Fire crews often need water on a fire from places where nobody should stand: under a roof that may fall, in a tunnel, beside a burning store. They need a tracked, radio-controlled robot with a water cannon that drags its own supply hose in and stays there while the crew works from cover.

It meets rubble, soot, embers, falling water and strong radiant heat. Explosive atmospheres are outside its use. The operator must see ahead, behind and where the jet lands, and must know the oxygen, carbon monoxide, hydrogen sulphide and methane levels. Anyone beside the robot must be able to stop all its drives with one action. If power fails, the crew must still be able to change the aim by hand.

| Need | Target or limit |
|---|---|
| Volume | 150 a year |
| Water | 40 L/s at 8 bar, surges to 10 bar |
| Jet reach | at least 55 m |
| Aim | level to 75° up, 50° to each side |
| Standing | never overturns under its jet, with the hose pulling back at 300 N |
| Hose | 80 mm, KYKA 80 snap coupling to GB 12514.3, on a G3 pipe thread |
| Width | passes a 900 mm doorway, cannon straight ahead |
| Length, height | 1500 mm, 1250 mm with aerials |
| Mass | 380 kg, so that one person can ride the 500 kg tail lift with it |
| Speed | 6 km/h on the flat |
| Gradient, step | 60 %, 130 mm |
| Pull at the rear | 2.8 kN, short pulls |
| Running time | 4 h, driving half of it; 48 V station chargers |
| Radio range | 800 m in the open |
| Protection | IP65 |
| Build cost | 35,000 euros |

---

**The jet tries to tip the robot over**

I start with the jet, because it is the largest load. At 8 bar water leaves at √(2 × 800,000 / 1000) = 40 m/s, so 40 L/s pushes back with 40 × 40 = 1600 N. A 10 bar surge raises that to 2000 N. My mass estimate is 412 kg, or 4040 N, with its centre 310 mm ahead of the rear road wheels. That holds the robot down with 1250 N·m.

The height of the jet therefore decides the cannon's layout. The usual stack puts the tilt joint above the pan joint. The pan joint's upper face is at 734 mm and an elbow needs about 85 mm more, so a level jet would sit near 819 mm and tip with 1600 × 0.819 = 1310 N·m. That overturns the robot. Instead I carry the water up from the pan joint in a loop, over to the right, and down in front to a tilt axis at 648 mm. A level jet now asks 1040 N·m.

The hose adds 300 N × 0.426 m = 128 N·m, and a level jet at 10 bar would still win. So a pressure transmitter on the feed pipe makes the controller hold the nozzle 5° up for each bar over 6. An elevated jet also presses the front down. At 8 bar and 10° up the moment is 1576 × 0.648 − 278 × 0.648 = 840 N·m, and other pressures give no more. With the hose that makes 968 N·m, a factor of 1.29. A sudden surge from 8 to 10 bar finds the nozzle still at 10° and takes 1051 + 128 = 1179 N·m, which leaves only 1.06 until it rises. Sideways, a level jet panned 60° gives 1386 × 0.648 = 900 N·m against 4040 × 0.311 = 1260 N·m. At 10 bar it gives 1122 N·m, a factor of 1.12 if the mass is centred, so its sideways offset has to be worked out.

The 48 kg battery goes low and right forward, 305 mm ahead of the middle. Amidships it would cost 48 × 9.81 × 0.305 = 144 N·m of holding moment.

**Drives between narrow walls**

To pass the doorway on 150 mm tracks, I make the hull 432 mm wide inside. A motor with its brake is 233 mm long, so two of them across the hull need 466 mm before any gearing. I lay them lengthwise on right-angle 20:1 reducers, which reach 190 mm in from each wall.

The sprocket has 13 teeth for the track's 60 mm pitch, a working radius of 124 mm. At 3100 rpm the robot does 2.0 m/s. Each side gives 120 N·m continuously and 300 N·m at peak. A 60 % slope takes 2080 N, and with the hose and about 170 N of rolling drag that is 158 N·m a side. A 2.8 kN pull with the same rolling drag takes 184 N·m. Both are short-time work. The 12 N·m brakes hold 240 N·m a side through the gearing.

Hanging the sprocket on the reducer would put track tension on its bearings. Instead a 42CrMo4 shaft runs in two 6007 bearings in a flanged housing on the hull wall, and the reducer only turns it. The shaft's seal land is hardened, ground and chromed because grit will reach it. The sprocket is laser-cut wear steel on a hub drawn on to a 1:10 cone, so fitting it sends no force through the bearings.

**Keeping the tracks on and the jet steady**

Rigid wheels would be cheaper and stiffer under the jet. On one lump, though, a single pair could carry a whole side, 2.0 kN, and throw the aim off. I use four trailing arms a side with spring dampers; the front arm carries a fifth wheel pair for the ramp. The middle springs are 58 N/mm. The rear ones are 148 N/mm because the jet leans on them. At full bump a rear spring is 25 mm shorter than free, 3.7 kN and about 900 MPa in the wire, so it needs oil-tempered wire.

The arms are laser-cut plates with a tenoned web, welded and then reamed in line. The wheels are turned C45. The track's horns run 2 mm from the wheel faces. The idler slides in slots against a 26 N/mm spring compressed 25 mm, about 650 N, and follows a slack track by 14 mm. Each side frame bolts to six posts on the hull, with ribs inside carrying them to floor and rim.

**Water kept out of the electrics**

Running the feed pipe through the hull would put every leak on the battery. It runs over the lid instead, in 89 × 3 mm stainless pipe, ending in the G3 thread and the snap coupling. Below the cannon a stainless pedestal takes the jet to the hull rim through four M8 screws. The level jet lifts each front screw with 1600 × 0.301 / 0.13 / 2 = 1.9 kN. Steel seats pass the clamping through the lid gasket, so the rubber carries none of it.

Pan and tilt use the same worm-driven joint, which makes 300 a year of one cast case and spreads its tooling. Water pushes the joint apart with 4.5 kN at 10 bar; its four-point bearings take 30 kN static each. The jet adds 2000 × 163 / 53 = 6.2 kN across the tilt joint's nearer bearing, which has yet to be checked against the maker's radial rating. The 50:1 worm has a 4.4° lead and locks itself, so no brake is needed. Two O-rings hold the water, and a weep hole shows a leak before it reaches the bearing.

The jet lies 52 mm left of the pan axis. Centring it would push the loop 52 mm further out. I accept 1600 × 0.052 = 83 N·m, which becomes 98 N·m at 10 bar and 20° up. The gearmotor gives 3.6 × 100 × 0.29 = about 104 N·m, rated at 100, so the margin is thin; a surge that finds the nozzle at 10° asks 102 N·m until it rises. The 0.29 rests on a guessed friction and the O-rings drag too, so panning against the full jet isn't shown; if a torque test falls short, the gearmotor must be stronger.

The loop is investment-cast A356 with a 7 mm wall. Welded tube would work, but flanges, drain boss and handwheel lug would all need aligning and welding. The longest lever, 0.33 m, gives 530 N·m and about 19 MPa.

At the nozzle a fixed cone leaves a 6 mm ring gap, about 1200 mm², which passes 40 L/s with 8 bar at the gap if its flow coefficient is 0.83. A sleeve slides 20 mm forward to gather the fog into a jet.

**Plate, heat and cost**

The cost limit at 150 a year rules out press tools and large moulds. Hull and cover are laser-cut, bent and welded S235; the lid is cut and bent from one plate. A plastic cover would be lighter but would soften in the heat. Sixteen 1.8 mm jets on the mast spray about 1.1 L/s over deck and tracks. Drivers and converters are screwed to an aluminium tray that spreads their heat.

I buy the tracks, motors, reducers, bearings, dampers, radios, cameras and gas module. The worm wheels are bronze, cut to drawing by a gear maker. The whip aerials stand outside the steel cover, which would screen them. Four armoured cables reach the cannon and its camera through one grommet; a loop under the deck pays out 150 mm, and pan and tilt take 90.

**Building and reaching it**

The hull is welded first, then takes the rear controls, drives, battery, tray and lid. Waterway and cover follow. Each side frame goes on with only its inner wheels, so track and sprocket slide on together from the side before the outer wheels and skirt. The cannon comes last. Two hatches under the mid deck reach the main fuse and the cannon's fuse and plugs.

**Check against the brief**

- Volume: met in the choice of processes; nothing needs a press tool.
- Water: to be tested, flow and 10 bar alike. The gap passes 40 L/s with 8 bar behind it, but the water runs at 12 m/s through the 65 mm bores and loses pressure in their bends, so 8 bar at the inlet may give somewhat less. So the baffle must stand further out and widen the gap, by as much as the flow test shows.
- Reach: to be tested.
- Aim: 60° each side and 85° up, met in range. Level is missed at full pressure, where the lower limit is 10°. A longer wheelbase must bring it back. A surge to 10 bar then asks 2000 × 0.052 = 104 N·m of the pan gearmotor, over its rated 100, but for a moment it may draw 10.5 A instead of 7.3 A and give 144 N·m.
- Standing: missed as an absolute. On level ground the controller keeps a factor of 1.29, but only 1.06 in a sudden surge to 10 bar, before it pitches on its springs, which is too thin to rely on; with the nozzle set level by hand, 10 bar overturns the robot. The rear wheels, sprockets and drives, and with them the hull's rear end and the hose coupling, must move back into the 200 mm of length still free, until the robot holds a level jet at 10 bar with the hose, 1296 + 128 = 1424 N·m, with margin; how far has to be worked out, as its centre of mass moves back too, and so has the slope it may spray from.
- Hose: G3 thread met; the coupling's grip on a hose to be tested.
- Width: met, 845 mm over the skirt screws.
- Length and height: met, about 1300 mm with the nozzle level and 1092 mm at the tallest aerial. More wheelbase fits, though the mass is already spent.
- Mass: missed, about 412 kg, 8 % over. At 380 kg the standing factor would fall to about 1.2. The longer hull and tracks will add to it, so I ask the buyer: may the robot ride the tail lift alone?
- Speed: met, 7.2 km/h.
- Gradient and pull: torque met for short spells; grip to be tested, since the pull needs a friction of 0.69. Not tipping back on the slope with the hose needs a centre of mass below 455 mm, a height I still have to calculate.
- Step: to be tested.
- Running time: 4.8 kWh allows 1.2 kW on average. Driving takes about 470 N × 1.67 m/s / 0.75 = 1.0 kW, so half-time driving fits; to be tested.
- Charging: 48 V, 25 A socket at the rear. I ask the buyer whether the station's chargers fit its plug and suit lithium iron phosphate.
- Radio range, IP65 and radiant heat: to be tested.
- Views and gases: met, three cameras and a six-gas module.
- Stop: missed. One button at the rear opens the contactor for all five drives, but someone at the front can't reach it. Two more buttons must go in series with it, one on each side near the front, within reach clear of the tracks and the swinging cannon, and no further out than the skirts. The cover's sides stand behind the tracks, 191 mm inside the skirts, so a button there would draw a hand over a running track. What carries the buttons further out, and how their leads reach the hull, has to be worked out.
- Hand aiming: met with the water off or throttled. Against the full jet the pan wheel needs 83 / (50 × 0.29) / 0.045 = 127 N plus the drag of the gearmotor that turns with it, and handwheels bypass the controller's lower limit. That effort stays open: the pan wheel's new place must allow a larger wheel.
- Cost: not costed; the parts list must be priced before release. The shared joint, plain steel plate and bought drives serve it.

Three more compromises remain. The brakes have no hand release, so a dead robot must be dragged on locked tracks; they must get one that works from outside the hull. The battery comes out only after cannon, cover, waterway and lid. The nozzle actuator passes the pan handwheel with only about 3 mm to spare, and the outlet elbow with about 5 mm, which I will check on the first machine. Either could crush a hand on that wheel, so the wheel must move out of the cannon's sweep, to a place I have yet to find.

I haven't yet drawn these changes into the model that follows. The wheelbase, the stop buttons, the pan handwheel, the brake release, the open sums and the buyer's answers on mass and chargers hold up its release; the baffle can wait for the flow test.

design.py (build123d, millimetres) builds the pieces and their assembly, and ends with product, the parts list, where each made piece names the folder of its shop programs. Part 1 of 5:

FILE: design.py
"""Tracked firefighting robot with a 40 L/s electric monitor. x to its right, y forward, z up."""
import functools
import math
from collections import defaultdict
from contextlib import contextmanager

from build123d import *


# ---------------------------------------------------------------- sizes: hull
HULL_X, HULL_WALL, TUB_T, TUB_BEND = 222, 6, 5, 32
HULL_FRONT, HULL_REAR, HULL_FLOOR, HULL_TOP = 510, -540, 100, 340
BOW_Y, BOW_Z, STERN_Y, STERN_Z = 460, 180, -485, 145  # ends of the two chamfers
HULL_IN, FLOOR_Z = HULL_X - HULL_WALL, HULL_FLOOR + TUB_T
RIM_T, RIM_REAR, HATCH_X, HATCH_Y = 8, -490, 192, (-455, 478)
LID_T, LID_GAP, LID_LIP, GASKET_T = 5, 2, 32, 2.5
LID_STOP_D, BRIDGE_SEAT_D, SEAT_LOBE = 12, 18, 20  # steel rings in the gasket's holes, and the lobes that lead the seal round the large ones
LID_Z = HULL_TOP + LID_GAP + LID_T
RIM_SCREW_X = 204
LID_SCREWS = [(s * RIM_SCREW_X, y) for s in (1, -1) for y in (-465, -355, -245, -135, -25, 85, 380, 490)] + [(x, y) for x in (-70, 70) for y in (-468, 492)]
PANEL_Z, PANEL_PITCH = 262, 80  # the row of four controls
PANEL_X = dict(zip(("tether", "charge", "isolator", "stop"), (PANEL_PITCH * k for k in (-1.5, -0.5, 0.5, 1.5))))
SOCKET_HOLE, SOCKET_SCREWS, BUTTON_HOLE = 26, 30, 22.3  # buttons: IEC 60947-5-1, 22 mm
TOW_X, TOW_Z, TOW_D, TOW_SPAN, TOW_OUT, TOW_IN, TOW_THREAD = 170, 195, 10, 36, 46, 20, 28
PILLAR_D, PILLAR_H, PILLAR_X = 16, 175, 181
TRAY_YS, STRAP_YS, TRAY_T, STRAP_T, STRAP_W = (-300, 70), (205, 405), 6, 6, 40
TRAY_Z = FLOOR_Z + PILLAR_H + TRAY_T
BATTERY, BATTERY_Y, PAD_T = (340, 290, 210), 305, 5  # right forward, against the jet's reaction
BATTERY_STOP, BATTERY_STOP_Z, BATTERY_PLAY = (30, 10), 190, 1.5  # a bar across the hull before and behind the pack
CUSHION, CUSHION_X, CUSHION_SQUEEZE = (60, STRAP_W, 10), 138, 3
TRAY_X, TRAY_REAR, TRAY_EAR, EAR, EAR_T = 163, -445, 12, 12, 3
TRAY_WAIST, BIGHT_X, BIGHT_Z, TRUNK_LOOP_Y = (128, -60), -140, 200, -235  # the lid's leads have 200 mm to spare, so that it lifts before they are unplugged
PLUG_L, M12_PLUG_L, MOTOR_PLUG_L, LUG_L = 20, 40, 24, 8  # power and aerial plugs, moulded M12 plugs, those of the monitor, and the boots over the isolator's lugs
DRIVER_AT, CONTACTOR_AT, CONVERTER_AT, FUSE_AT, FUSE_STUDS = (112, -231), (0, -385), (54, 20), (86, 22), 22  # on and under the tray
BOARD, BOARD_R, BOARD_T, BOARD_AT, BOARD_LIFT, BOARD_HOLES, BOARD_SCREW_HOLE = (160, 110), 3, 1.6, (-40, 20), 8, (150, 100), 3.2
JUNCTION_AT, GAS_AT, RADIO_AT, LEVEL_AT, VENT_AT = (140, -125), (140, -245), (110, -385), (175, 45), (0, 430)  # on the lid
TRUNK_AT, MONITOR_LANES, MONITOR_SOCKET_YS, VENT_D = (72, -87), (-163, -175), {"tilt": 0, "pan": -38, "nozzle": 42}, 40
BULKHEAD_D, BULKHEAD_NECK, BULKHEAD_TAIL, LID_PLUG, LID_PLUG_AT = 22, 16, 15, (26, 30), 8  # the sockets in the lid, and their plugs
SERVICE, SERVICE_AT, SERVICE_RIM, SERVICE_SCREWS = (60, 96), (86, 17), (10, 20), (56, 116)  # the lid's two openings, beside the feed pipe

# ---------------------------------------------------------------- sizes: running gear (u runs outward from a track's middle)
TRACK_X, TRACK_W, TRACK_LINKS, BAND_T, LUG_H, CORD = 311, 150, 43, 14, 14, 6  # rubber track 150 x 60 x 43
WINDOW, HORN_U, HORN_H = (28, 20), (11, 30), 24  # the horns run 2 mm from the wheels
SPROCKET, SPROCKET_R, SPROCKET_T, SPROCKET_TEETH, TOOTH_H = (-431, 214), 118, 15, 13, 18
WHEEL_D, IDLER_D = 100, 170
WHEEL_Z = LUG_H + BAND_T + WHEEL_D / 2
WHEELS = [(y, WHEEL_Z) for y in (-274, -95, 104, 317)]
RAMP_WHEEL, IDLER, ROLLER = (418, 134), (464, 293), (75, 372)
WHEEL_U, WHEEL_W, DISH, CAP_D, CAP_U, CAP_PCD = 32, 30, 3, 68, 75.5, 48
WHEEL_BEARING, WHEEL_BEARING_U, AXLE_END, ABUTMENT_D, WHEEL_WASHER_T = (15, 35, 15.9), 38, 72.5, 21, 3
ARM_U, PLATE_T, BUSH_FLANGE = 16, 6, 1
FRAME_U = ARM_U + PLATE_T + BUSH_FLANGE + 0.2
FRAME_OUT = FRAME_U + PLATE_T
ARM_PIVOT, ARM_EAR = (130, 135), (45, 65)  # from the wheel
BOGIE_PIVOT, BOGIE_EAR = (68, 137), (14, 65)  # the front arm, which also carries the ramp wheel
SLEEVE_D, BUSH_D, EAR_HOLE = 16, 20, 8.2
WEB_L, WEB_SHORT, WEB_DROP, TENON, TENON_PITCH = 124, 7, 12, (20, 4), 90  # an arm's web stops short of the pivot, and lies under the slots
DAMPER_L, DAMPER_LEAN, DAMPER_SEAT, DAMPER_STROKE = 156, 20, 28, 22
SAG, REAR_SAG = 6, 2  # how far the robot's weight closes a damper
SPRING_D, SPRING_WIRE, SPRING_COILS, SPRING_FREE = 42, 6.5, 7, 107
FRONT_SPRING_FREE = 113  # the bogie also bears the track's pull on its ramp wheel
REAR_SPRING_D, REAR_SPRING_WIRE, REAR_SPRING_COILS, REAR_SPRING_FREE = 44, 8, 6, 107  # the rear station takes the jet's reaction
POST_YS, POST_ZS, POST_D, POST_PILOT, POST_SPIGOT, POST_SLEEVE_D, RIB = (-190, 18, 245), (250, 304), 32, 20, 14, 24, (30, 10)
PLATE_TOP, ROLLER_LOBE = 334, (15, 35)  # the side plates' edge under the horns; radius and flank angle of the lobe that carries the roller
TENSION_Y, TENSION_BOLTS, TENSION_BLOCK, TENSION_TRAVEL = 322, 38, (16, 54), 48
TENSION_FLATS, TENSION_L, TENSION_JOURNAL, TENSION_THREAD, ROD_THREAD_L, ROD_GUIDE_D = 22, 32, 18, 20, 70, 23
RECOIL_D, RECOIL_WIRE, RECOIL_COILS, RECOIL_FREE, RECOIL_L = 33, 4.5, 7, 77, 52
RECOIL, TAKE_UP, IDLER_FLAT, SPRING_SEAT = 2, 14, 12, (45, 60, 8)  # how far the idler gives before it stands on its rod, and how far it follows a slack track
IDLER_COLLAR, IDLER_JOURNAL, SPANNER_Y, SPANNER_WINDOW = 40, 21, 363, (34, 50)
SKIRT_X, SKIRT_T, SKIRT_LIP, STANDOFF_D, STANDOFF_PILOT = 419, 2, 14, 16, 10
SKIRT = [(-462, 226), (288, 226), (304, 203), (462, 207), (519, 252), (528, 300), (512, 338), (470, 360), (65, 416), (-432, 318), (-472, 244)]
SKIRT_SCREWS = [(338, 319), (202, 305), (-16, 304), (-150, 322)]
SPROCKET_PCD, GUARD_D, HUB_PILOT, HUB_FLANGE = 112, 184, 60, 136

# ---------------------------------------------------------------- sizes: track drive, outward from the hull's side
DRIVE_RATIO, DRIVE_PCD, DRIVE_FLANGE, DRIVE_PILOT, DRIVE_O_RING = 20, 104, 132, 80, 118
DRIVE_BEARING, DRIVE_BEARINGS_AT, DRIVE_SEAL, DRIVE_SEAL_AT = (35, 62, 14), (-4, 36), (40, 62, 7), 52
HOUSING_L, HOUSING_FLANGE, HUB_AT, HUB_END = 60, 12, 61, 104
SHAFT_END_D, SHAFT_IN, REDUCER_KEY, REDUCER_KEY_AT = 30, -100, (8, 7, 80), -57
TAPER_D, TAPER, SHAFT_OUT, HUB_BORE, HUB_KEY, HUB_KEY_AT = 38, 1 / 10, 92, 36, (10, 8, 25), 77  # the key is set as in a plain shaft of HUB_BORE
HUB_D, HUB_SEAT, SHAFT_WASHER = 60, 94, (44, 8)
HOUSING_D, SHROUD, SHROUD_AT, V_RING_W, V_RING_STRETCH = 78, (79, 90), 52, 7, 2
SPROCKET_AT = TRACK_X - HULL_X - SPROCKET_T / 2
MOTOR_FRAME, MOTOR_IN, MOTOR_AT, MOTOR_L, MOTOR_PCD, MOTOR_PILOT, MOTOR_SHAFT = 110, 135, 85, 190, 130, 95, 19
BRAKE_D, BRAKE_L, BRAKE_PCD, BRAKE_BORE = 103, 43, 90, 14

# ---------------------------------------------------------------- sizes: cover and mast
COVER_X, COVER_REAR, COVER_FRONT, COVER_Z, SKIN, TRIM_T, LEDGE_T = 228, -495, 512, 344, 2, 3, 5
EDGE_BREAK = 0.3  # the chamfer on the open cut edges of panels and skirts, which is not drawn
PAN_Y = 225
DECK_REAR, DECK_RIDGE, DECK_CREST = Vector(112, COVER_REAR, 490), Vector(152, -70, 534), Vector(114, PAN_Y, 520)
EAVE_REAR, EAVE_FRONT, NOSE = Vector(COVER_X, COVER_REAR, 463), Vector(COVER_X, COVER_FRONT, 432), Vector(106, COVER_FRONT, 456)
EAVE_KNEE_Y, BAND_KNEE_Y, BROW = -248, -87, (441, 491)
REAR_DECK_SCREWS = [(s * x, y) for s in (1, -1) for x, y in ((80, -472), (108, -300), (75, -93))]
MID_DECK_SCREWS = [(s * x, y) for s in (1, -1) for x, y in ((126, -20), (110, 100), (102, 168))]
SHOULDER_SCREWS = [(212, -476), (212, -310), (192, -215), (158, -120), (128, -440)]
COVER_SCREW_YS, COVER_SCREW_Z, REAR_SCREW_X, REAR_SCREW_Z = (-60, 215, 325), 361, 212, 450
SLOT_Z, REAR_SLOT, SIDE_SLOT, EARTH_SCREW_XS = 367, (88, 132), (-386, -342), (29, 43)
AERIAL_X, AERIAL_YS, BEACON_Y, SHELF_Z, BEACON_TOP, WHIP_Z = 170, (-464, -374), -285, 448, 531, 500
WHIPS = {"Long whip": (1092, 874, 657), "Middle whip": (1012, 800), "Short whip": (715,)}  # heights of the tip and of the coils
LAMP_X, PORT_X, LAMP_Z, LAMP_D, PORT_D, BEZEL = 127, 35, 398, 62, 42, 3
FRONT_VENT_X, FRONT_VENT_PITCH = 76, 9
SIDE_VENT, CABLE_HOLE, CABLE_HOLE_D = (-189, 428), (-82, 203), 30
INTAKE_CUP, INTAKE_BORE, INTAKE_FLOOR, INTAKE_RISE, TRAP, TRAP_BARB = (64, 19), 57, 5, 3, (30, 30), (19, 27)  # the lowest slot of the vent drains the cup
MAST_FRONT, MAST_REAR, MAST_X, MAST_TOP, MAST_TOP_REAR, MAST_TOP_X, MAST_BEND = -107, -309, 48, 833, -238, 35, 4
REAR_CAMERA_Z, REAR_CAMERA_HOLE, REAR_CAMERA_SCREWS = 801, 34, (42, 46)

# ---------------------------------------------------------------- sizes: waterway
FEED_Z, FEED_D, FEED_WALL, FEED_BEND, FEED_REAR = 426, 89, 3, 76, -470  # DN80 pipe, short-radius elbow
INLET_END, NOTCH_W, G3, G3_PITCH, G_HALF, G_HALF_PITCH = -600, 112, 87.9, 2.309, 20.955, 1.814  # ISO 228 G3 and G1/2
RISER_D, RISER_WALL, RISER_FLANGE_T = 96, 6, 21
BRIDGE_T, BRIDGE_L, BRIDGE_BOLT_Y, CHEEK_X, CHEEK_T, TABLE, TABLE_T = 10, 170, 65, 52, 6, 124, 10
COUPLING_BORE, NECK_D, BARB_D, BARB_L, SOCKET_L, RELEASE_D, RELEASE_STROKE = 70, 80, 85, 20, 48, 100, 10  # male half of a KYKA 80 snap coupling, GB 12514.3
SADDLE_Y, SADDLE_T, SADDLE_BOLT_X, SADDLE_BOLT_Y = -420, 4, 56, -400
CLEAT_AT, CLEAT_BORE, CLEAT_D, CLEAT_TAB = (180, 430), 20, 26, 20  # holds the monitor's cables to the left cheek
SPRAY_Y, SPRAY_Z, SPRAY_H, VALVE_Z, VALVE_L = -146, 852, 106, 482, 60
TRANSMITTER_Y, TRANSMITTER_L = -262, 68  # on a second branch, inside the mast
BRANCH_YS = (SPRAY_Y, TRANSMITTER_Y)

# ---------------------------------------------------------------- sizes: monitor
# A swivel's z is its axis, toward the end that turns; its worm lies along x, on the -y side.
PAN_Z, TILT_AT, WORM_SLOPE, ELEVATION = 677, (90, 374, 648), 22, 37
PAN_RANGE, TILT_RANGE, SLEEVE_STROKE = 60, (0, 85), 20
BORE, PIPE_D, FLANGE_D, FLANGE_T, FLANGE_PCD, PILOT_D, PILOT_H = 65, 82, 130, 10, 117, 92, 2  # 2.5 inch waterway
PILOT_RELIEF = 0.3  # a pilot ends this far short of its recess's floor, so that the flanges bear only under their screws
PILOT_RECESS = PILOT_H + PILOT_RELIEF
CASE_BOLT_ANGLE = 75  # keeps the screws of the tilt case clear of the loop's last bend
CASE_END, CASE_WAIST, CASE_BAND, CASE_BORE, CASE_MOUTH, CASE_RIB = 46, 118, 18, 106, 95, 12
FIXED_FACE, TURNING_FACE = -54, 57
SWIVEL_BEARING, SWIVEL_BEARINGS_AT, SEAL_D, SEAL_GROOVES, SWIVEL_SEAL = (80, 100, 10), (-26, 27), 76, (-42, -49), (85, 100, 6)
WEEP_D, WEEP_R, WEEP_Z, WEEP_ANGLE = 3, 46, -50, 62  # the lowest point of the seal carrier on both swivels
STOP_R, STOP_ANGLE, STOP_OVER, STOP_PIN, STOP_GROOVE = 57.5, 112, 1, (6, 16), (7, 5.5)  # the stops lie 1 degree outside each range
STOP_PIN_LEAD = (1.2, 15)  # length and angle, ISO 8734
WORM_MODULE, WHEEL_TEETH, WORM_D, WORM_L, WHEEL_FACE, WHEEL_TIPS, WORM_SHAFT, WORM_SEAL = 2, 50, 26, 36, 16, 105, 12, (12, 22, 5)
WORM_Y = -(WORM_MODULE * WHEEL_TEETH + WORM_D) / 2
WORM_BEARING, WORM_NEAR, WORM_FAR, WORM_END, WORM_PIN = (12, 32, 10), -62, 55, -134, -122
SPUR_MODULE, GEAR_TEETH, PINION_TEETH, SPUR_FACE, SPUR_AT, SPUR_KEY = 1.5, 40, 20, 12, -89, (4, 4, 10)
PINION_R = SPUR_MODULE * (GEAR_TEETH + PINION_TEETH) / 2  # r runs from the worm away from the swivel
BOX_R, BOX_W, BOX_DEEP, BOX_FLOOR, BOX_LID, BOX_GASKET, BOX_GAP = (-40, 89), 72, 35, 7, 5, 1, 0.8
BOX_SCREWS, BOX_LID_SCREWS = [(r, w) for r in (-12, 12) for w in (-22, 22)], [(-33, -29), (-33, 29), (82, 0)]
GEARMOTOR_R, GEARMOTOR_D, GEARMOTOR_SCREWS, GEARMOTOR_END, GEARMOTOR_SHAFT = 60, 54, 40, 98, 10
WORM_TUBE, THRUST_T, ENCODER_PCD, CASE_PLUGS, CASE_PLUG_ANGLE, NIPPLE_ANGLE = 46, 3, 39, (-23, 23), 145, 15
HANDWHEEL_D, EXTENSION = 110, 188
LOOP_BORE, LOOP_TOP, LOOP_OUT, LOOP_BENDS, DRAIN_ANGLE, DRAIN_WALL, LUG_T, LUG_DROP = 68, 845, 236, (86, 114, 80), 20, 12, 26, 24
LOOP_PAD, LOOP_PAD_W = [(0, 0), (-38, 8), (-38, 24), (-22, 38), (0, 38)], 28  # on the loop's crown, from the pipe's axis
NOZZLE_X, BARREL_AT, CLAMP_SEAT, COLLAR_D, COLLAR_END, BARREL_D, BARREL_END, NOZZLE_THREAD = -52, 125, 84, 90, 168, 78, 284, 76  # along the jet, from the tilt axis
SPIDER_AT, SPIDER_T, SPIDER_HUB, SPIDER_D, SPIDER_ARM = 144, 4, 12, 72, 8
BARREL_BORE, STEM_END, BARREL_GROOVE = 62, 282, 268
SLEEVE_OD, SLEEVE_RING, NOZZLE_END, BAFFLE_D, BAFFLE_TIP = 92, 100, 291, 66, 314
CLAMP_D, CLAMP_SPAN, CLAMP_SLIT, CLAMP_EAR, CLAMP_SCREWS = 96, (127, 163), 4, (61, 11), [(55, 136), (55, 154)]
MOUNT_AT, MOUNT_FLAT, MOUNT_PITCH, ACTUATOR_X, ACTUATOR_AT, ROD_END, SLEEVE_FLAT, SLEEVE_SCREWS = 150, 56, 24, -88, 20, 257, 45, (226, 242)  # aimed high and left, the actuator passes over the pan handwheel
ELBOW_LUG, ELBOW_LUG_W, GAUGE_AT = [(34, 42), (54, 75, 8), (54, 102, 3), (36, 108)], 24, (76, 150)  # the gauge's port: along the jet, and degrees round it
AIM_Y, AIM_W, AIM_PIVOT, AIM_SCREWS = 104, 60, 146, [(63, z) for z in (133, 143, 157)]
CLIP_AT, CLIP_TAB, CLIP_D, CLIP_T = (-3, ELBOW_LUG[1][0], 89), 16, 11, 1  # holds the actuator's cable under the elbow's lug

# ---------------------------------------------------------------- materials, finishes and the list of pieces
MILD, STAINLESS, C45, ALLOY, BRONZE = "mild steel S235", "stainless steel 304", "steel C45", "alloy steel 42CrMo4", "phosphor bronze"
ALUMINIUM, CAST_ALUMINIUM, WEAR_STEEL = "aluminium 6061-T6", "aluminium A356", "wear steel 450 HB"
YELLOW, BLACK, ANODISED, BRIGHT, ZINC = "#f7a712 paint", "#1b1b1d paint", "black anodised", "stainless steel", "zinc steel"
PITCH = {3: 0.5, 4: 0.7, 5: 0.8, 6: 1, 8: 1.25, 10: 1.5, 12: 1.75}
CLEAR = {3: 3.4, 4: 4.5, 5: 5.5, 6: 6.6, 8: 9, 10: 11, 12: 13.5}
K6, N7 = 0.01, 0.02  # what a shaft seat is larger, and a housing's seat smaller, than its bearing
GROOVE_W, O_RING_DEEP = 4, 2.4  # for O-rings of 3 mm cord
X, Y, Z = Vector(1, 0, 0), Vector(0, 1, 0), Vector(0, 0, 1)
SHAPES, PIECES = {}, {}


def listed(name, entry):
    def note(function):
        SHAPES[name], PIECES[name] = functools.cache(function), entry
        return SHAPES[name]
    return note


def made(name, material, finish, **words):
    return listed(name, {"folder": name.lower().replace(" ", "_"), "material": material, "finish": finish, **words})


def bought(name, sold_as, material, finish, grams, **words):
    return listed(name, {"bought": sold_as, "material": material, "finish": finish, "grams": grams, **words})


def thread(male, d, start, end, pitch=None):
    return {"male": male, "d": d, "pitch": pitch or PITCH[d], "from": list(start), "to": list(end)}


# ---------------------------------------------------------------- features
def polar(radius, degrees):
    return radius * math.cos(math.radians(degrees)), radius * math.sin(math.radians(degrees))


def circle_of(diameter, count, start=0):
    return [polar(diameter / 2, start + 360 * k / count) for k in range(count)]


def corners(width, height=None):
    return [(a * width / 2, b * (height or width) / 2) for a, b in ((1, 1), (-1, 1), (-1, -1), (1, -1))]


def outline(points, plane=Plane.XY):
    """A closed sketch through corners (x, y), or (x, y, radius) where one is rounded."""
    with BuildSketch() as flat:
        area = sum(p[0] * q[1] - q[0] * p[1] for p, q in zip(points, [*points[1:], points[0]]))
        Polygon(*[p[:2] for p in (points if area > 0 else points[::-1])], align=None)
        for x, y, radius in (p for p in points if len(p) > 2):
            fillet(flat.vertices().sort_by_distance((x, y, 0))[0], radius)
    return plane * flat.sketch


def section(*points):
    """The half section of a round piece through corners (diameter, z), or (diameter, z, chamfer)."""
    plain = [Vector(p[0] / 2, p[1]) for p in points]
    run = []
    for k, p in enumerate(points):
        ways = [(plain[j % len(plain)] - plain[k]).normalized() for j in (k - 1, k + 1)]
        run += [plain[k] + way * p[2] for way in ways] if len(p) > 2 else [plain[k]]
    return outline([(p.X, p.Y) for p in run], Plane.XZ)


def ring(bore, outside, low, high, edge=0.3):
    return section((bore, low, edge), (outside, low, edge), (outside, high, edge), (bore, high, edge))


def wrapped(*circles):
    """The outline of a band drawn tight round circles (x, y, radius), taken anticlockwise."""
    pairs = list(zip(circles, [*circles[1:], circles[0]]))
    outward = [math.degrees(math.atan2(b[1] - a[1], b[0] - a[0]) - math.acos((a[2] - b[2]) / math.dist(a[:2], b[:2]))) for a, b in pairs]
    rim = lambda c, angle: Vector(*c[:2]) + Vector(*polar(c[2], angle))
    edges = []
    for k, (a, b) in enumerate(pairs):
        edges.append(Edge.make_three_point_arc(rim(a, outward[k - 1]), rim(a, outward[k - 1] + (outward[k] - outward[k - 1]) % 360 / 2), rim(a, outward[k])))
        edges.append(Edge.make_line(rim(a, outward[k]), rim(b, outward[k])))
    return edges


def band(*circles):
    return Face(Wire(wrapped(*circles)))


def rod(d, start, end):
    start, end = Vector(start), Vector(end)
    return Solid.make_cylinder(d / 2, (end - start).length, Plane(start, z_dir=end - start))


def block(xs, ys, zs, radius=0, about=Axis.Z):
    low = Vector(min(xs), min(ys), min(zs))
    solid = Solid.make_box(*(Vector(max(xs), max(ys), max(zs)) - low), Plane(low))
    return solid.fillet(radius, solid.edges().filter_by(about)) if radius else solid


def tube(outside, bore, length):
    with BuildSketch() as end:
        Circle(outside / 2)
        Circle(bore / 2, mode=Mode.SUBTRACT)
    extrude(end.sketch, amount=length)


def drill(d, depth, along, *mouths):
    """Plain holes from their mouths."""
    add([rod(d, p, Vector(p) + Vector(along).normalized() * depth) for p in mouths], mode=Mode.SUBTRACT)


def tap(d, depth, along, *mouths, pitch=None):
    """Blind tapped holes: the thread at its major diameter, and the tap drill two pitches deeper, with its point."""
    pitch = pitch or PITCH[d]
    core, end = d - pitch, depth + 2 * pitch
    hole = Solid.revolve(section((0, 0), (d, 0), (d, depth), (core, depth), (core, end), (0, end + 0.3 * core)).face(), 360, Axis.Z)
    add([Plane(Vector(p), z_dir=along) * hole for p in mouths], mode=Mode.SUBTRACT)


def at_z(z, points):
    return [(x, y, z) for x, y in points]


def key_floor(key, shaft, z):
    """Where a parallel key (width, height, length) lies, on the +x side of a shaft."""
    return Plane((shaft / 2 - round(key[1] * 0.58 * 2) / 2, 0, z), x_dir=Z, z_dir=X)


def key_seat(key, shaft, z):
    with BuildSketch(key_floor(key, shaft, z)) as seat:
        SlotOverall(key[2] + 0.1, key[0])
    extrude(seat.sketch, amount=key[1], dir=X, mode=Mode.SUBTRACT)


def keyway_top(key, bore):
    return bore / 2 + key[1] - round(key[1] * 0.58 * 2) / 2 + 0.3


def keyway(key, bore, zs):
    add(block((0, keyway_top(key, bore)), (-key[0] / 2, key[0] / 2), zs), mode=Mode.SUBTRACT)


def involute(module, teeth, backlash, shift=0):
    """The outline of a gear with 20 degree teeth, one of them on +x; shift is in modules."""
    pitch, pressure = module * teeth / 2, math.radians(20)
    base, root, tip = pitch * math.cos(pressure), pitch + (shift - 1.25) * module, pitch + (shift + 1) * module
    unrolled = lambda a: math.tan(a) - a
    thickness = (math.pi / 2 + 2 * shift * math.tan(pressure)) * module - backlash
    half = lambda r: math.degrees(thickness / (2 * pitch) + unrolled(pressure) - unrolled(math.acos(min(base / r, 1))))
    radii = [max(base, root) + (tip - max(base, root)) * f for f in (0, 0.1, 0.3, 0.6, 1)]
    edges = []
    for k in range(teeth):
        middle, step = 360 * k / teeth, 360 / teeth
        for side in (-1, 1):
            edges.append(Edge.make_spline([Vector(*polar(r, middle + side * half(r))) for r in radii]))
            if base > root:
                edges.append(Edge.make_line(polar(root, middle + side * half(root)), polar(base, middle + side * half(root))))
        edges.append(Edge.make_three_point_arc(*(polar(tip, middle + s * half(tip)) for s in (-1, 0, 1))))
        edges.append(Edge.make_three_point_arc(*(polar(root, middle + a) for a in (half(root), step / 2, step - half(root)))))
    return Face(Wire(edges))


# ---------------------------------------------------------------- sheet metal; a facet lists its corners anticlockwise, seen from outside
def normal_of(facet):
    return sum((p.cross(q) for p, q in zip(facet, [*facet[1:], facet[0]])), Vector()).normalized()


def plane_of(facet, depth=0):
    return Plane(facet[0] - normal_of(facet) * depth, x_dir=facet[1] - facet[0], z_dir=normal_of(facet))


def on_facet(facet, x, y, depth=0):
    n = normal_of(facet)
    return Vector(x, y, facet[0].Z - (n.X * (x - facet[0].X) + n.Y * (y - facet[0].Y)) / n.Z) - n * depth


def other_side(facet):
    return [Vector(-p.X, p.Y, p.Z) for p in facet[::-1]]


def inset(facet, setbacks):
    """The facet with each edge moved in by its setback."""
    n, out = normal_of(facet), []
    ways = [(q - p).normalized() for p, q in zip(facet, [*facet[1:], facet[0]])]
    for k, p in enumerate(facet):
        before, after = n.cross(ways[k - 1]), n.cross(ways[k])
        start = p + after * setbacks[k]
        out.append(start + ways[k] * ((setbacks[k - 1] - before.dot(start - p)) / before.dot(ways[k])))
    return out


def shared_edge(facet, k, others):
    """The other facet that lies along edge k, the index of its edge there, and the angle by which the sheet turns."""
    p, q = facet[k], facet[(k + 1) % len(facet)]
    way = (q - p).normalized()
    for other in others:
        for j, (a, b) in enumerate(zip(other, [*other[1:], other[0]])):
            in_line = max((a - p).cross(way).length, (b - p).cross(way).length) < 0.01
            if in_line and min((a - p).dot(way), (q - p).length) - max((b - p).dot(way), 0) > 1:
                n, m = normal_of(facet), normal_of(other)
                return other, j, math.atan2(n.cross(m).dot(way), n.dot(m))


def slab(facet, thickness, depth=0):
    n = normal_of(facet)
    return Solid.extrude(Face(Wire.make_polygon([p - n * depth for p in facet])), -n * thickness)


def folded(facets, thickness, radius=0, beside=()):
    """One sheet through these facets, bent where two meet; edges that meet a facet beside it stop at the inner corner, for a corner weld."""
    flats, bends = [], []
    for i, facet in enumerate(facets):
        setbacks = []
        for k in range(len(facet)):
            if met := shared_edge(facet, k, facets):
                setbacks.append((radius + thickness) * math.tan(met[2] / 2))
                bends += [(i, k, facets.index(met[0]), met[1], met[2])] * (i < facets.index(met[0]))
            else:
                met = shared_edge(facet, k, beside)
                setbacks.append(max(thickness * math.tan(met[2] / 2), 0) if met else 0)
        flats.append(inset(facet, setbacks))
    solids = [slab(flat, thickness) for flat in flats]
    for i, k, j, m, angle in bends:
        p, q, n = flats[i][k], flats[i][(k + 1) % len(flats[i])], normal_of(facets[i])
        way = (q - p).normalized()
        low, high = max(0, (flats[j][(m + 1) % len(flats[j])] - p).dot(way)), min((q - p).length, (flats[j][m] - p).dot(way))
        cut = Face(Wire.make_polygon([p + way * low, p + way * high, p + way * high - n * thickness, p + way * low - n * thickness]))
        solids.append(Solid.revolve(cut, math.degrees(angle), Axis(p - n * (radius + thickness), way)))
    return solids


def lip(facet, k, height, gap):
    """A flange square to a facet along its edge k, shorter by gap at each end."""
    p, q, down = facet[k], facet[(k + 1) % len(facet)], -normal_of(facet) * height
    way = (q - p).normalized() * gap
    return [q - way, p + way, p + way + down, q - way + down]


def slots(plane, width, depth, *ends):
    """Round-ended slots through a sheet, each between two points of the plane."""
    with BuildSketch() as cuts:
        for a, b in ends:
            SlotCenterPoint((Vector(a) + Vector(b)) / 2, b, width)
    extrude(plane * cuts.sketch, amount=depth, dir=-plane.z_dir, mode=Mode.SUBTRACT)


# ---------------------------------------------------------------- standard parts; the ISO screws and nuts are stainless A2
HEADS = {"ISO4762": ("Cap screw", {3: 5.5, 4: 7, 5: 8.5, 6: 10, 8: 13, 10: 16, 12: 18}), "ISO7380": ("Button screw", {3: 5.7, 4: 7.6, 5: 9.5, 6: 10.5, 8: 14, 10: 17.5}),
         "ISO4026": ("Set screw", {5: 5})}
SOCKETS = {3: 2.5, 4: 3, 5: 4, 6: 5, 8: 6, 10: 8, 12: 10}
NUTS = {"ISO7040": ("Lock nut", {8: (13, 6.8, 9.2), 10: (16, 8.4, 11.4), 12: (18, 10.8, 14.4)}), "ISO4035": ("Thin nut", {10: (16, 5, 5), 12: (18, 6, 6)})}


def hexagon(flats, low, high):
    edge = min(flats * 0.075, (high - low) / 4)
    with BuildPart() as nut:
        revolve(section((0, low), (flats * 1.17, low, edge), (flats * 1.17, high, edge), (0, high)), Axis.Z)
        with BuildSketch(Plane.XY.offset(low)):
            RegularPolygon(flats / 2, 6, major_radius=False)
        extrude(amount=high - low, mode=Mode.INTERSECT)
    return nut.part


def make_screw(standard, d, length):
    head = HEADS[standard][1][d]
    top = {"ISO4762": d, "ISO7380": 0.55 * d, "ISO4026": 0}[standard]
    with BuildPart() as screw:
        revolve(section((0, -length), (d, -length, min(0.12 * d, 0.6)), (d, 0), (0, 0)), Axis.Z)
        if standard == "ISO4762":
            revolve(section((0, 0), (head, 0), (head, top, 0.08 * d), (0, top)), Axis.Z)
        elif standard == "ISO7380":
            revolve(outline([(0, 0), (head / 2, 0), (head / 2, 0.15 * top), (0.43 * head, 0.8 * top, 0.5 * d), (0.2 * head, top), (0, top)], Plane.XZ), Axis.Z)
        with BuildSketch(Plane.XY.offset(top)):
            RegularPolygon((SOCKETS[d] if standard == "ISO4762" else 0.55 * d) / 2, 6, major_radius=False)
        extrude(amount=-(0.55 * top or 0.45 * d), mode=Mode.SUBTRACT)
    return screw.part


def make_nut(flats, d, height, whole):
    with BuildPart() as nut:
        add(hexagon(flats, 0, height))
        if whole > height:
            revolve(section((0, height), (0.94 * flats, height), (0.94 * flats, whole, 0.06 * flats), (0, whole)), Axis.Z)
        drill(d, whole, Z, (0, 0, 0))
    return nut.part


def make_round(profile):
    with BuildPart() as piece:
        revolve(profile, Axis.Z)
    return piece.part


def make_o_ring(bore, cord):
    with BuildPart() as seal:
        Torus((bore + cord) / 2, cord / 2)
    return seal.part


def make_key(width, height, length):
    """DIN 6885 A; its underside is on z = 0."""
    with BuildPart() as bar:
        with BuildSketch():
            SlotOverall(length, width)
        extrude(amount=height)
    return bar.part


def make_circlip(groove, thickness, back, lug, gap):
    """DIN 471, sprung into its groove."""
    with BuildPart() as clip:
        with BuildSketch():
            with Locations((0, 0.2 * back)):
                Circle(groove / 2 + 0.8 * back)
            with Locations((0, -0.3 * groove)):
                Rectangle(gap + 1.6 * lug, groove, align=(Align.CENTER, Align.MAX))
            Circle(groove / 2 + lug, mode=Mode.INTERSECT)
            Circle(groove / 2, mode=Mode.SUBTRACT)
            Rectangle(gap, groove, align=(Align.CENTER, Align.MAX), mode=Mode.SUBTRACT)
        extrude(amount=thickness)
    return clip.part


def standard(name, entry, function, *sizes):
    if name not in PIECES:
        listed(name, entry)(lambda: function(*sizes))
    return name


def screw(d, length, kind="ISO4762", finish=BRIGHT):
    name = f"{HEADS[kind][0]} M{d}x{length}" + {BRIGHT: "", BLACK: " black", YELLOW: " painted"}[finish]
    return standard(name, {"bought": f"{kind} M{d}x{length}", "finish": finish}, make_screw, kind, d, length)


def button(d, length, finish=BRIGHT):
    return screw(d, length, "ISO7380", finish)


def nut(d, kind="ISO7040"):
    flats, height, whole = NUTS[kind][1][d]
    return standard(f"{NUTS[kind][0]} M{d}", {"bought": f"{kind} M{d}", "finish": BRIGHT}, make_nut, flats, d, height, whole)


def panel_nut(d, flats, height=5, pitch=1.5):
    entry = {"bought": f"panel nut M{d} x {pitch}, {flats} across flats", "material": "brass", "finish": "nickel", "grams": round(0.0085 * height * (0.87 * flats**2 - 0.79 * d * d)),
             "threads": [thread(False, d, (0, 0, 0), (0, 0, height), pitch)]}
    return standard(f"Panel nut M{d}" + "x1" * (pitch == 1), entry, make_nut, flats, d, height, height)


def o_ring(bore):
    return standard(f"O ring {bore}x3", {"bought": f"ORING {bore}x3", "material": "rubber NBR", "finish": "black rubber"}, make_o_ring, bore, 3)


def make_shaft_seal(bore, outside, w):
    """DIN 3760 A; its lip points to +z."""
    case = (outside - bore) / 4 + 0.5
    return make_round(section((outside, 0, 0.5), (outside, w, 0.5), (outside - case, w), (outside - case, 2), (bore + 4, 2), (bore + 4.6, w - 0.4), (bore + 3, w - 0.4), (bore, w - 2), (bore + 2.4, 2), (bore + 2.4, 0)))


def shaft_seal(sizes):
    bore, outside, w = sizes
    entry = {"bought": f"rotary shaft seal {bore} x {outside} x {w}, type A, nbr, stainless spring", "material": "rubber", "finish": "black rubber", "grams": round(0.0017 * (outside**2 - bore**2) * w)}
    return standard(f"Shaft seal {bore}x{outside}", entry, make_shaft_seal, *sizes)


def bonded_seal(d):
    bore, outside, thickness = {8: (8.7, 14, 1), 10: (10.7, 17, 1.5)}[d]
    entry = {"bought": f"bonded sealing washer M{d}, {bore} x {outside} x {thickness}, stainless with a rubber lip", "material": STAINLESS, "finish": BRIGHT, "grams": round(0.006 * (outside**2 - bore**2) * thickness, 1)}
    return standard(f"Sealing washer M{d}", entry, lambda: make_round(section((bore, 0), (outside, 0), (outside, thickness), (bore, thickness))))


def parallel_key(key):
    entry = {"bought": "parallel key DIN6885 A {} x {} x {}, steel C45".format(*key), "material": C45, "finish": "bright steel", "grams": round(0.0075 * math.prod(key), 1)}
    return standard("Key {}x{}x{}".format(*key), entry, make_key, *key)


CIRCLIPS = {12: (11.5, 1, 2.1, 3.3, 2.5), 18: (17, 1.2, 2.4, 3.9, 3), 35: (33, 1.5, 3.9, 5.6, 5), 80: (76.5, 2.5, 7.4, 8.6, 9.3)}


def circlip(d):
    groove, thickness, back = CIRCLIPS[d][:3]
    entry = {"bought": f"shaft circlip DIN 471 {d} x {thickness}, groove {groove} x {thickness + 0.1:g}", "material": "spring steel", "finish": "blackened spring steel",
             "grams": round(0.02 * d * back * thickness, 1), "flexible": True}
    return standard(f"Circlip {d}", entry, make_circlip, *CIRCLIPS[d])


def bearing(number, sold_as, sizes, land, grams):
    """The two rings of a ball bearing; land is the inner ring's outside."""
    bore, outside, width = sizes
    seal = outside + bore - land + 1
    entry = lambda share: {"bought": sold_as, "material": "bearing steel", "finish": "ground steel", "grams": round(grams * share)}
    outer = lambda: section((land + 0.2, 0.3), (seal, 0.3), (seal, 0), (outside, 0, 0.3), (outside, width, 0.3), (seal, width), (seal, width - 0.3), (land + 0.2, width - 0.3))
    return (standard(f"Bearing {number} outer ring", entry(0.7), lambda: make_round(outer())),
            standard(f"Bearing {number} inner ring", entry(0.3), lambda: make_round(ring(bore, land, 0, width))))


# ================================================================ hull
TUB = [(HULL_FRONT, HULL_TOP), (HULL_FRONT, BOW_Z), (BOW_Y, HULL_FLOOR), (STERN_Y, HULL_FLOOR), (HULL_REAR, STERN_Z), (HULL_REAR, HULL_TOP), (RIM_REAR, HULL_TOP)]
PILLARS, STRAP_PILLARS = ([(s * PILLAR_X, y) for y in ys for s in (1, -1)] for ys in (TRAY_YS, STRAP_YS))
STRAP_PILLAR_H = PAD_T + BATTERY[2] + CUSHION[2] - CUSHION_SQUEEZE
POSTS = [(y, z) for y in POST_YS for z in POST_ZS]
BRIDGE_BOLTS = [(s * RIM_SCREW_X, PAN_Y + t * BRIDGE_BOLT_Y) for s in (1, -1) for t in (1, -1)]
SOCKET_BOLTS = [(PANEL_X[socket] + a, HULL_REAR, PANEL_Z + b) for socket in ("tether", "charge") for a, b in corners(SOCKET_SCREWS)]
TOW_HOLES = [(s * TOW_X + t * TOW_SPAN / 2, HULL_REAR, TOW_Z) for s in (1, -1) for t in (1, -1)]


@made("Hull tub", MILD, BLACK)
def make_hull_tub():
    facets = [[Vector(-HULL_IN, *a), Vector(HULL_IN, *a), Vector(HULL_IN, *b), Vector(-HULL_IN, *b)] for a, b in zip(TUB, TUB[1:])]
    with BuildPart() as tub:
        add(folded(facets, TUB_T, TUB_BEND))
        drill(SOCKET_HOLE, TUB_T, Y, *[(PANEL_X[k], HULL_REAR, PANEL_Z) for k in ("tether", "charge")])
        drill(BUTTON_HOLE, TUB_T, Y, *[(PANEL_X[k], HULL_REAR, PANEL_Z) for k in ("isolator", "stop")])
        drill(3, TUB_T, Y, *SOCKET_BOLTS)
        drill(CLEAR[TOW_D], TUB_T, Y, *TOW_HOLES)
    return tub.part


@made("Hull side", MILD, BLACK)
def make_hull_side():
    with BuildPart() as side:
        extrude(outline([TUB[0], *[(*p, TUB_BEND + TUB_T) for p in TUB[1:-1]]]), amount=HULL_WALL)
        drill(DRIVE_PILOT + 0.2, HULL_WALL, Z, SPROCKET)
        drill(CLEAR[8], HULL_WALL, Z, *[Vector(SPROCKET) + Vector(p) for p in circle_of(DRIVE_PCD, 6, 30)])
        drill(POST_PILOT + 0.2, HULL_WALL, Z, *POSTS)
    return side.part


def hatch_frame(thickness):
    extrude(outline([(-HULL_IN, RIM_REAR), (HULL_IN, RIM_REAR), (HULL_IN, HULL_FRONT - TUB_T), (-HULL_IN, HULL_FRONT - TUB_T)]), amount=thickness)
    with BuildSketch() as mouth:
        add(outline([(x, y, 12) for x, y in ((-HATCH_X, HATCH_Y[0]), (HATCH_X, HATCH_Y[0]), (HATCH_X, HATCH_Y[1]), (-HATCH_X, HATCH_Y[1]))]))
        with Locations(*BRIDGE_BOLTS):
            Circle(SEAT_LOBE, mode=Mode.SUBTRACT)
    extrude(mouth.sketch, amount=thickness, dir=Z, mode=Mode.SUBTRACT)


@made("Hull rim", MILD, BLACK)
def make_hull_rim():
    with BuildPart() as rim:
        hatch_frame(RIM_T)
        drill(6, RIM_T, Z, *LID_SCREWS)
        drill(8, RIM_T, Z, *BRIDGE_BOLTS)
    return rim.part


@made("Lid gasket", "rubber EPDM", "black rubber")
def make_lid_gasket():
    with BuildPart() as gasket:
        hatch_frame(GASKET_T)
        drill(LID_STOP_D + 0.2, GASKET_T, Z, *LID_SCREWS)
        drill(BRIDGE_SEAT_D + 0.2, GASKET_T, Z, *BRIDGE_BOLTS)
    return gasket.part


@made("Lid stop", STAINLESS, BRIGHT)
def make_lid_stop():  # the lid is drawn down on these, which sets the gasket's squeeze at 20 %
    with BuildPart() as stop:
        tube(LID_STOP_D, CLEAR[6], LID_GAP)
    return stop.part


@made("Bridge seat", STAINLESS, BRIGHT)
def make_bridge_seat():  # bridge, lid and rim are clamped metal to metal through it: 12 kN a screw, 63 MPa, against 1.9 kN of lift
    with BuildPart() as seat:
        tube(BRIDGE_SEAT_D, CLEAR[8], LID_GAP)
    return seat.part


POST_L, SPIGOT_L, RIB_L = TRACK_X - FRAME_OUT - HULL_X, 2.8, HULL_TOP - RIM_T - FLOOR_Z


@made("Frame post", MILD, BLACK)
def make_frame_post():  # in pairs, one above the other, so that a skid turn pushes and pulls on them
    end = POST_L + SPIGOT_L
    with BuildPart() as post:
        revolve(section((0, -HULL_WALL), (POST_PILOT, -HULL_WALL, 0.5), (POST_PILOT, 0), (POST_D, 0), (POST_D, POST_L, 1), (POST_SPIGOT, POST_L), (POST_SPIGOT, end, 0.5), (0, end)), Axis.Z)
        tap(10, 25, -Z, (0, 0, end))
    return post.part


@made("Hull rib", MILD, BLACK)
def make_hull_rib():  # carries a pair of posts to the floor and the rim
    with BuildPart() as rib:
        with BuildSketch():
            Rectangle(*RIB)
        extrude(amount=RIB_L)
    return rib.part


@made("Battery stop", MILD, BLACK)
def make_battery_stop():  # bears 10 g of the pack at 150 MPa
    with BuildPart() as bar:
        with BuildSketch():
            Rectangle(*BATTERY_STOP)
        extrude(amount=2 * HULL_IN)
    return bar.part


def pillar_body(height):
    add(rod(PILLAR_D, (0, 0, 0), (0, 0, height)))
    tap(6, 15, -Z, (0, 0, height))


@made("Pillar", MILD, BLACK)
def make_pillar():
    with BuildPart() as pillar:
        pillar_body(PILLAR_H)
    return pillar.part


@made("Strap pillar", MILD, BLACK)
def make_strap_pillar():
    with BuildPart() as pillar:
        pillar_body(STRAP_PILLAR_H)
    return pillar.part


@made("Tow loop", STAINLESS, BRIGHT, threads=[thread(True, TOW_D, (s * TOW_SPAN / 2, TOW_IN, 0), (s * TOW_SPAN / 2, TOW_IN - TOW_THREAD, 0)) for s in (1, -1)])
def make_tow_loop():
    r, bend = TOW_SPAN / 2, TOW_D / 2 + TOW_SPAN / 2 - TOW_OUT
    with BuildPart() as loop:
        with BuildLine() as path:
            Line((r, TOW_IN), (r, bend))
            ThreePointArc((r, bend), (0, bend - r), (-r, bend))
            Line((-r, bend), (-r, TOW_IN))
        with BuildSketch(Plane((r, TOW_IN, 0), z_dir=Y)):
            Circle(TOW_D / 2)
        sweep(path=path.line)
    return loop.part


# ================================================================ tracks and suspension
TRACK_PATH = [(*SPROCKET, SPROCKET_R), (*WHEELS[0], WHEEL_D / 2), (*WHEELS[3], WHEEL_D / 2), (*RAMP_WHEEL, WHEEL_D / 2), (*IDLER, IDLER_D / 2), (*ROLLER, WHEEL_D / 2)]


def track_line(out):
    return [(y, z, r + out) for y, z, r in TRACK_PATH]


def track_links():
    """For each window of the track, and in a second list for each core between two windows: its place on the inner face, and the outward direction there."""
    edges = wrapped(*track_line(CORD))
    pitch, links = sum(e.length for e in edges) / TRACK_LINKS, []
    for k in range(2 * TRACK_LINKS):
        run = k * pitch / 2
        for edge in edges:
            if run <= edge.length:
                out = edge.tangent_at(run / edge.length).cross(Z)
                links.append((edge.position_at(run / edge.length) - out * CORD, out))
                break
            run -= edge.length
    return links[::2], links[1::2]


@bought("Track", "rubber track 150 x 60 x 43, flame-retardant, with steel cores and cords", "rubber", "#2e2e30 rubber", 17000)
def make_track():
    half, top = TRACK_W / 2, BAND_T + LUG_H
    foot = [(-12, 11), (12, 11), (12, 32), (20, 46), (20, half - 1), (-8, half - 1), (-8, 52), (-12, 44)]
    crown = [(-7, 13), (7, 13), (7, 34), (14, 48), (14, half - 13), (-2, half - 13), (-2, 50), (-7, 42)]
    lugs = [Solid.make_loft([Wire.make_polygon([(h, a * s, u * s) for a, u in shape]) for h, shape in ((BAND_T - 3, foot), (top, crown))], True) for s in (1, -1)]
    horns = [Solid.make_loft([Wire.make_polygon([(h, a * w, s * u) for a, u in ((-1, HORN_U[0]), (1, HORN_U[0]), (1, out), (-1, out))])
                              for h, w, out in ((2, 11, HORN_U[1]), (-HORN_H, 5, HORN_U[1] - 3))], True) for s in (1, -1)]
    window = block((-4, BAND_T + 2), (-WINDOW[0] / 2, WINDOW[0] / 2), (-WINDOW[1] / 2, WINDOW[1] / 2))
    windows, cores = ([Plane(p, x_dir=out, z_dir=Z) for p, out in row] for row in track_links())
    with BuildPart() as track:
        extrude(band(*track_line(BAND_T)), amount=half, both=True)
        extrude(band(*track_line(0)), amount=half, both=True, mode=Mode.SUBTRACT)
        add([place * window for place in windows], mode=Mode.SUBTRACT)
        add([place * solid for place in cores for solid in lugs + horns])
    return track.part


def wheel_body(d, back):
    face, floor, seat = WHEEL_U + WHEEL_W, WHEEL_U + WHEEL_W - DISH, WHEEL_BEARING[1] - N7
    revolve(section(*back, (d, WHEEL_U, 2), (d, face, 2), (d - 14, face), (d - 20, floor), (seat, floor, 0.5), (seat, WHEEL_BEARING_U), (29, WHEEL_BEARING_U)), Axis.Z)
    tap(4, 11, -Z, *at_z(floor, circle_of(CAP_PCD, 4)))


@made("Wheel", C45, BLACK)
def make_wheel():
    with BuildPart() as wheel:
        wheel_body(WHEEL_D, [(29, WHEEL_U, 0.5)])
    return wheel.part


@made("Idler", C45, BLACK)
def make_idler():
    with BuildPart() as idler:
        wheel_body(IDLER_D, [(29, WHEEL_U + DISH, 0.5), (IDLER_D - 20, WHEEL_U + DISH), (IDLER_D - 14, WHEEL_U)])
    return idler.part

@made("Wheel cap", ALUMINIUM, ANODISED)
def make_wheel_cap():
    floor, nose, pilot = WHEEL_U + WHEEL_W - DISH, WHEEL_BEARING_U + WHEEL_BEARING[2] + 0.1, WHEEL_BEARING[1] - 0.15
    with BuildPart() as cap:
        revolve(section((0, CAP_U - 2), (28, CAP_U - 2), (28, nose), (pilot, nose, 0.4), (pilot, floor), (CAP_D, floor), (CAP_D, CAP_U, 1.5), (0, CAP_U)), Axis.Z)
        drill(CLEAR[4], CAP_U - floor, -Z, *at_z(CAP_U, circle_of(CAP_PCD, 4)))
        drill(8, 4, -Z, *at_z(CAP_U, circle_of(CAP_PCD, 4)))
    return cap.part


def axle_body(*middle):
    """An axle for two wheels; middle lists its corners from the centre out to the shoulder."""
    seat, end = WHEEL_BEARING[0] - 0.02, WHEEL_BEARING_U + WHEEL_BEARING[2] - 1
    half = [*middle, (seat, middle[-1][1]), (seat, end, 0.5), (9.4, end), (9.4, end + 3), (12, end + 3), (12, AXLE_END, 1), (0, AXLE_END)]
    revolve(section(*[(p[0], -p[1], *p[2:]) for p in half[::-1]], *half), Axis.Z)


AXLE_THREADS = [thread(True, 12, (0, 0, s * (WHEEL_BEARING_U + WHEEL_BEARING[2] + 2)), (0, 0, s * AXLE_END)) for s in (1, -1)]


@made("Arm axle", C45, ZINC, threads=AXLE_THREADS)
def make_arm_axle():  # pressed into both plates of its arm
    with BuildPart() as axle:
        axle_body((BUSH_D + 0.04, ARM_U + PLATE_T, 0.8))
    return axle.part


@made("Frame axle", C45, ZINC, threads=AXLE_THREADS)
def make_frame_axle():
    with BuildPart() as axle:
        axle_body((24, FRAME_U, 0.5))
    return axle.part


IDLER_PLAY = 0.2  # beside each side plate: the wheel nuts clamp the axle's own shoulders, and leave it free to slide


@made("Idler axle", C45, ZINC, threads=AXLE_THREADS)
def make_idler_axle():  # slides on the tip of the tension rod; the recoil spring bears on its flat
    with BuildPart() as axle:
        axle_body((IDLER_COLLAR, FRAME_U - IDLER_PLAY, 0.5), (IDLER_JOURNAL, FRAME_U - IDLER_PLAY), (IDLER_JOURNAL, FRAME_OUT + IDLER_PLAY, 0.3))
        add(block((-IDLER_COLLAR, -IDLER_FLAT), (-IDLER_COLLAR, IDLER_COLLAR), (-FRAME_U, FRAME_U)), mode=Mode.SUBTRACT)
        drill(12.2, IDLER_COLLAR, X, (-IDLER_COLLAR / 2, 0, 0))
    return axle.part


@made("Idler spacer", STAINLESS, BRIGHT)
def make_idler_spacer():
    low = FRAME_OUT + IDLER_PLAY
    return make_round(section((15.2, low, 0.3), (34, low, 0.5), (34, low + 4, 0.5), (ABUTMENT_D, low + 4), (ABUTMENT_D, WHEEL_BEARING_U, 0.3), (15.2, WHEEL_BEARING_U, 0.3)))


@made("Arm spacer", C45, "blackened steel")
def make_arm_spacer():  # its flange covers the axle's shoulder and the plate round it
    low = ARM_U + PLATE_T
    return make_round(section((15.2, low, 0.3), (26, low, 0.5), (26, low + 3, 0.5), (ABUTMENT_D, low + 3), (ABUTMENT_D, WHEEL_BEARING_U, 0.3), (15.2, WHEEL_BEARING_U, 0.3)))


@made("Frame spacer", STAINLESS, BRIGHT)
def make_frame_spacer():
    return make_round(ring(15.2, ABUTMENT_D, FRAME_OUT, WHEEL_BEARING_U))


@made("Wheel washer", WEAR_STEEL, ZINC)
def make_wheel_washer():  # hard and thick, it takes the nut's 15 kN to the whole face of the inner ring at 110 MPa, and clears the seal
    with BuildPart() as disc:
        tube(ABUTMENT_D, 12.2, WHEEL_WASHER_T)
    return disc.part


@made("Frame sleeve", STAINLESS, BRIGHT)
def make_frame_sleeve():  # the pin of an arm
    return make_round(ring(10.2, SLEEVE_D - 0.06, -FRAME_U, FRAME_U, 0.5))


@made("Post sleeve", STAINLESS, BRIGHT)
def make_post_sleeve():  # spaces the side plates
    half = [(POST_SLEEVE_D, FRAME_U, 0.5), (POST_SPIGOT, FRAME_U), (POST_SPIGOT, FRAME_U + SPIGOT_L, 0.4), (10.5, FRAME_U + SPIGOT_L, 0.3)]
    return make_round(section(*[(p[0], -p[1], *p[2:]) for p in half[::-1]], *half))


@made("Arm bush", BRONZE, "bronze")
def make_arm_bush():
    seat = BUSH_D + 0.04
    return make_round(section((SLEEVE_D, -PLATE_T, 0.3), (seat, -PLATE_T, 0.4), (seat, 0), (26, 0), (26, BUSH_FLANGE), (SLEEVE_D, BUSH_FLANGE, 0.3)))


def web_seat(pivot):
    """The middle of an arm's web: x runs from the wheel to the pivot, y across the web's thickness."""
    along = Vector(pivot).normalized()
    return Plane(Vector(pivot) - along * (WEB_SHORT + WEB_L / 2) + along.cross(Z) * WEB_DROP, x_dir=along, z_dir=Z)


def arm_holes(pivot, ear, *axles):
    drill(BUSH_D, PLATE_T, Z, pivot, *axles)
    drill(EAR_HOLE, PLATE_T, Z, ear)
    with BuildSketch(web_seat(pivot)) as mortises:
        with GridLocations(TENON_PITCH, 0, 2, 1):
            Rectangle(TENON[0] + 0.4, PLATE_T + 0.2)
    extrude(mortises.sketch, amount=PLATE_T, dir=Z, mode=Mode.SUBTRACT)


@made("Arm plate", MILD, BLACK)
def make_arm_plate():
    along = Vector(ARM_PIVOT)
    with BuildPart() as arm:
        extrude(band((0, 0, 21), (*ARM_PIVOT, 19)), amount=PLATE_T)
        extrude(band((*ARM_EAR, 14), (*list(along * 0.38)[:2], 18)), amount=PLATE_T)
        slots(Plane.XY.offset(PLATE_T), 12, PLATE_T, (along * 0.2, along * 0.3), (along * 0.62, along * 0.78))
        arm_holes(ARM_PIVOT, ARM_EAR, (0, 0))
    return arm.part


@made("Bogie plate", MILD, BLACK)
def make_bogie_plate():
    ramp = (RAMP_WHEEL[0] - WHEELS[3][0], RAMP_WHEEL[1] - WHEEL_Z)
    with BuildPart() as arm:
        extrude(outline([(-27, -32, 20), (ramp[0] + 26, ramp[1] - 10, 20), (BOGIE_PIVOT[0] - 2, BOGIE_PIVOT[1] + 52, 17), (35, 91, 20), (0, 76, 12)]), amount=PLATE_T)
        arm_holes(BOGIE_PIVOT, BOGIE_EAR, (0, 0), ramp)
    return arm.part


@made("Arm web", MILD, BLACK)
def make_arm_web():  # welded along both edges and through its tenons, it makes a channel of an arm's plates: 100 MPa for 1 kN across the wheel
    with BuildPart() as web:
        with BuildSketch():
            Rectangle(WEB_L, 2 * ARM_U)
            with GridLocations(TENON_PITCH, 0, 2, 1):
                Rectangle(TENON[0], 2 * (ARM_U + TENON[1]))
        extrude(amount=PLATE_T / 2, both=True)
    return web.part


SAGS = [REAR_SAG, SAG, SAG, SAG]
ARMS = [(Vector(w), Vector(w) + Vector(pivot), Vector(w) + Vector(ear), Vector(w) + Vector(ear) + Vector(polar(DAMPER_L - sag, 90 + DAMPER_LEAN)))
        for w, sag, (pivot, ear) in zip(WHEELS, SAGS, [(ARM_PIVOT, ARM_EAR)] * 3 + [(BOGIE_PIVOT, BOGIE_EAR)])]  # wheel, pivot, the damper's lower and upper eye
TENSION_HOLES = [(TENSION_Y, IDLER[1] + s * TENSION_BOLTS / 2) for s in (1, -1)]


@made("Side plate", MILD, BLACK)
def make_side_plate():  # the horns pass 11 mm over it at the roller, and over 20 mm in the free spans, where the track sags 5 to 12
    lobes = [p for _, pivot, _, _ in ARMS[:3] for p in ((pivot.X - 42, 232, 15), (pivot.X - 16, 194, 14), (pivot.X + 16, 194, 14), (pivot.X + 42, 232, 15))]
    front = [(335, 232, 15), (366, 196, 14), (402, 196, 14), (440, 262, 20), (512, 266, 24), (512, 320, 24), (350, PLATE_TOP, 60)]
    radius, flank = ROLLER_LOBE
    peak = ROLLER[1] + radius / math.sin(math.radians(flank))
    foot = (peak - PLATE_TOP) * math.tan(math.radians(flank))
    top = [(ROLLER[0] + foot, PLATE_TOP, 20), (ROLLER[0], peak, radius), (ROLLER[0] - foot, PLATE_TOP, 20), (-150, PLATE_TOP, 40), (-190, 320, 60), (-298, 302, 15), (-298, 232, 15)]
    with BuildPart() as plate:
        extrude(outline(lobes + front + top), amount=PLATE_T)
        drill(POST_SPIGOT + 0.4, PLATE_T, Z, *POSTS)
        drill(10.4, PLATE_T, Z, *[arm[1] for arm in ARMS])
        drill(EAR_HOLE, PLATE_T, Z, *[arm[3] for arm in ARMS], *TENSION_HOLES)
        drill(STANDOFF_PILOT + 0.2, PLATE_T, Z, *SKIRT_SCREWS)
        drill(15.2, PLATE_T, Z, ROLLER)
        slots(Plane.XY.offset(PLATE_T), IDLER_JOURNAL + 0.3, PLATE_T, [(IDLER[0] + s * (TENSION_TRAVEL - 0.3) / 2, IDLER[1]) for s in (-1, 1)])
        with BuildSketch():  # with the skirt off, two spanners reach the tension nut and its lock nut here
            with Locations((SPANNER_Y, IDLER[1])):
                RectangleRounded(*SPANNER_WINDOW, 10)
        extrude(amount=PLATE_T, mode=Mode.SUBTRACT)
    return plate.part


@made("Tension block", MILD, ZINC)
def make_tension_block():
    length, height = TENSION_BLOCK
    with BuildPart() as seat:
        Box(length, height, 2 * FRAME_U)
        drill(8.2, 2 * FRAME_U, Z, *[(0, s * TENSION_BOLTS / 2, -FRAME_U) for s in (1, -1)])
        drill(TENSION_JOURNAL + 0.5, length, X, (-length / 2, 0, 0))
    return seat.part


TENSION_CLIP = -TENSION_BLOCK[0] - 0.2


def tension_nut_section():
    groove, thickness = CIRCLIPS[TENSION_JOURNAL][:2]
    low, end, across_corners = TENSION_CLIP - thickness - 0.1, TENSION_CLIP - 4, round(TENSION_FLATS * 1.17, 1)
    return section((0, end), (TENSION_JOURNAL, end, 0.5), (TENSION_JOURNAL, low), (groove, low), (groove, TENSION_CLIP), (TENSION_JOURNAL, TENSION_CLIP), (TENSION_JOURNAL, 0),
                   (across_corners, 0), (across_corners, TENSION_L, 1.8), (0, TENSION_L))
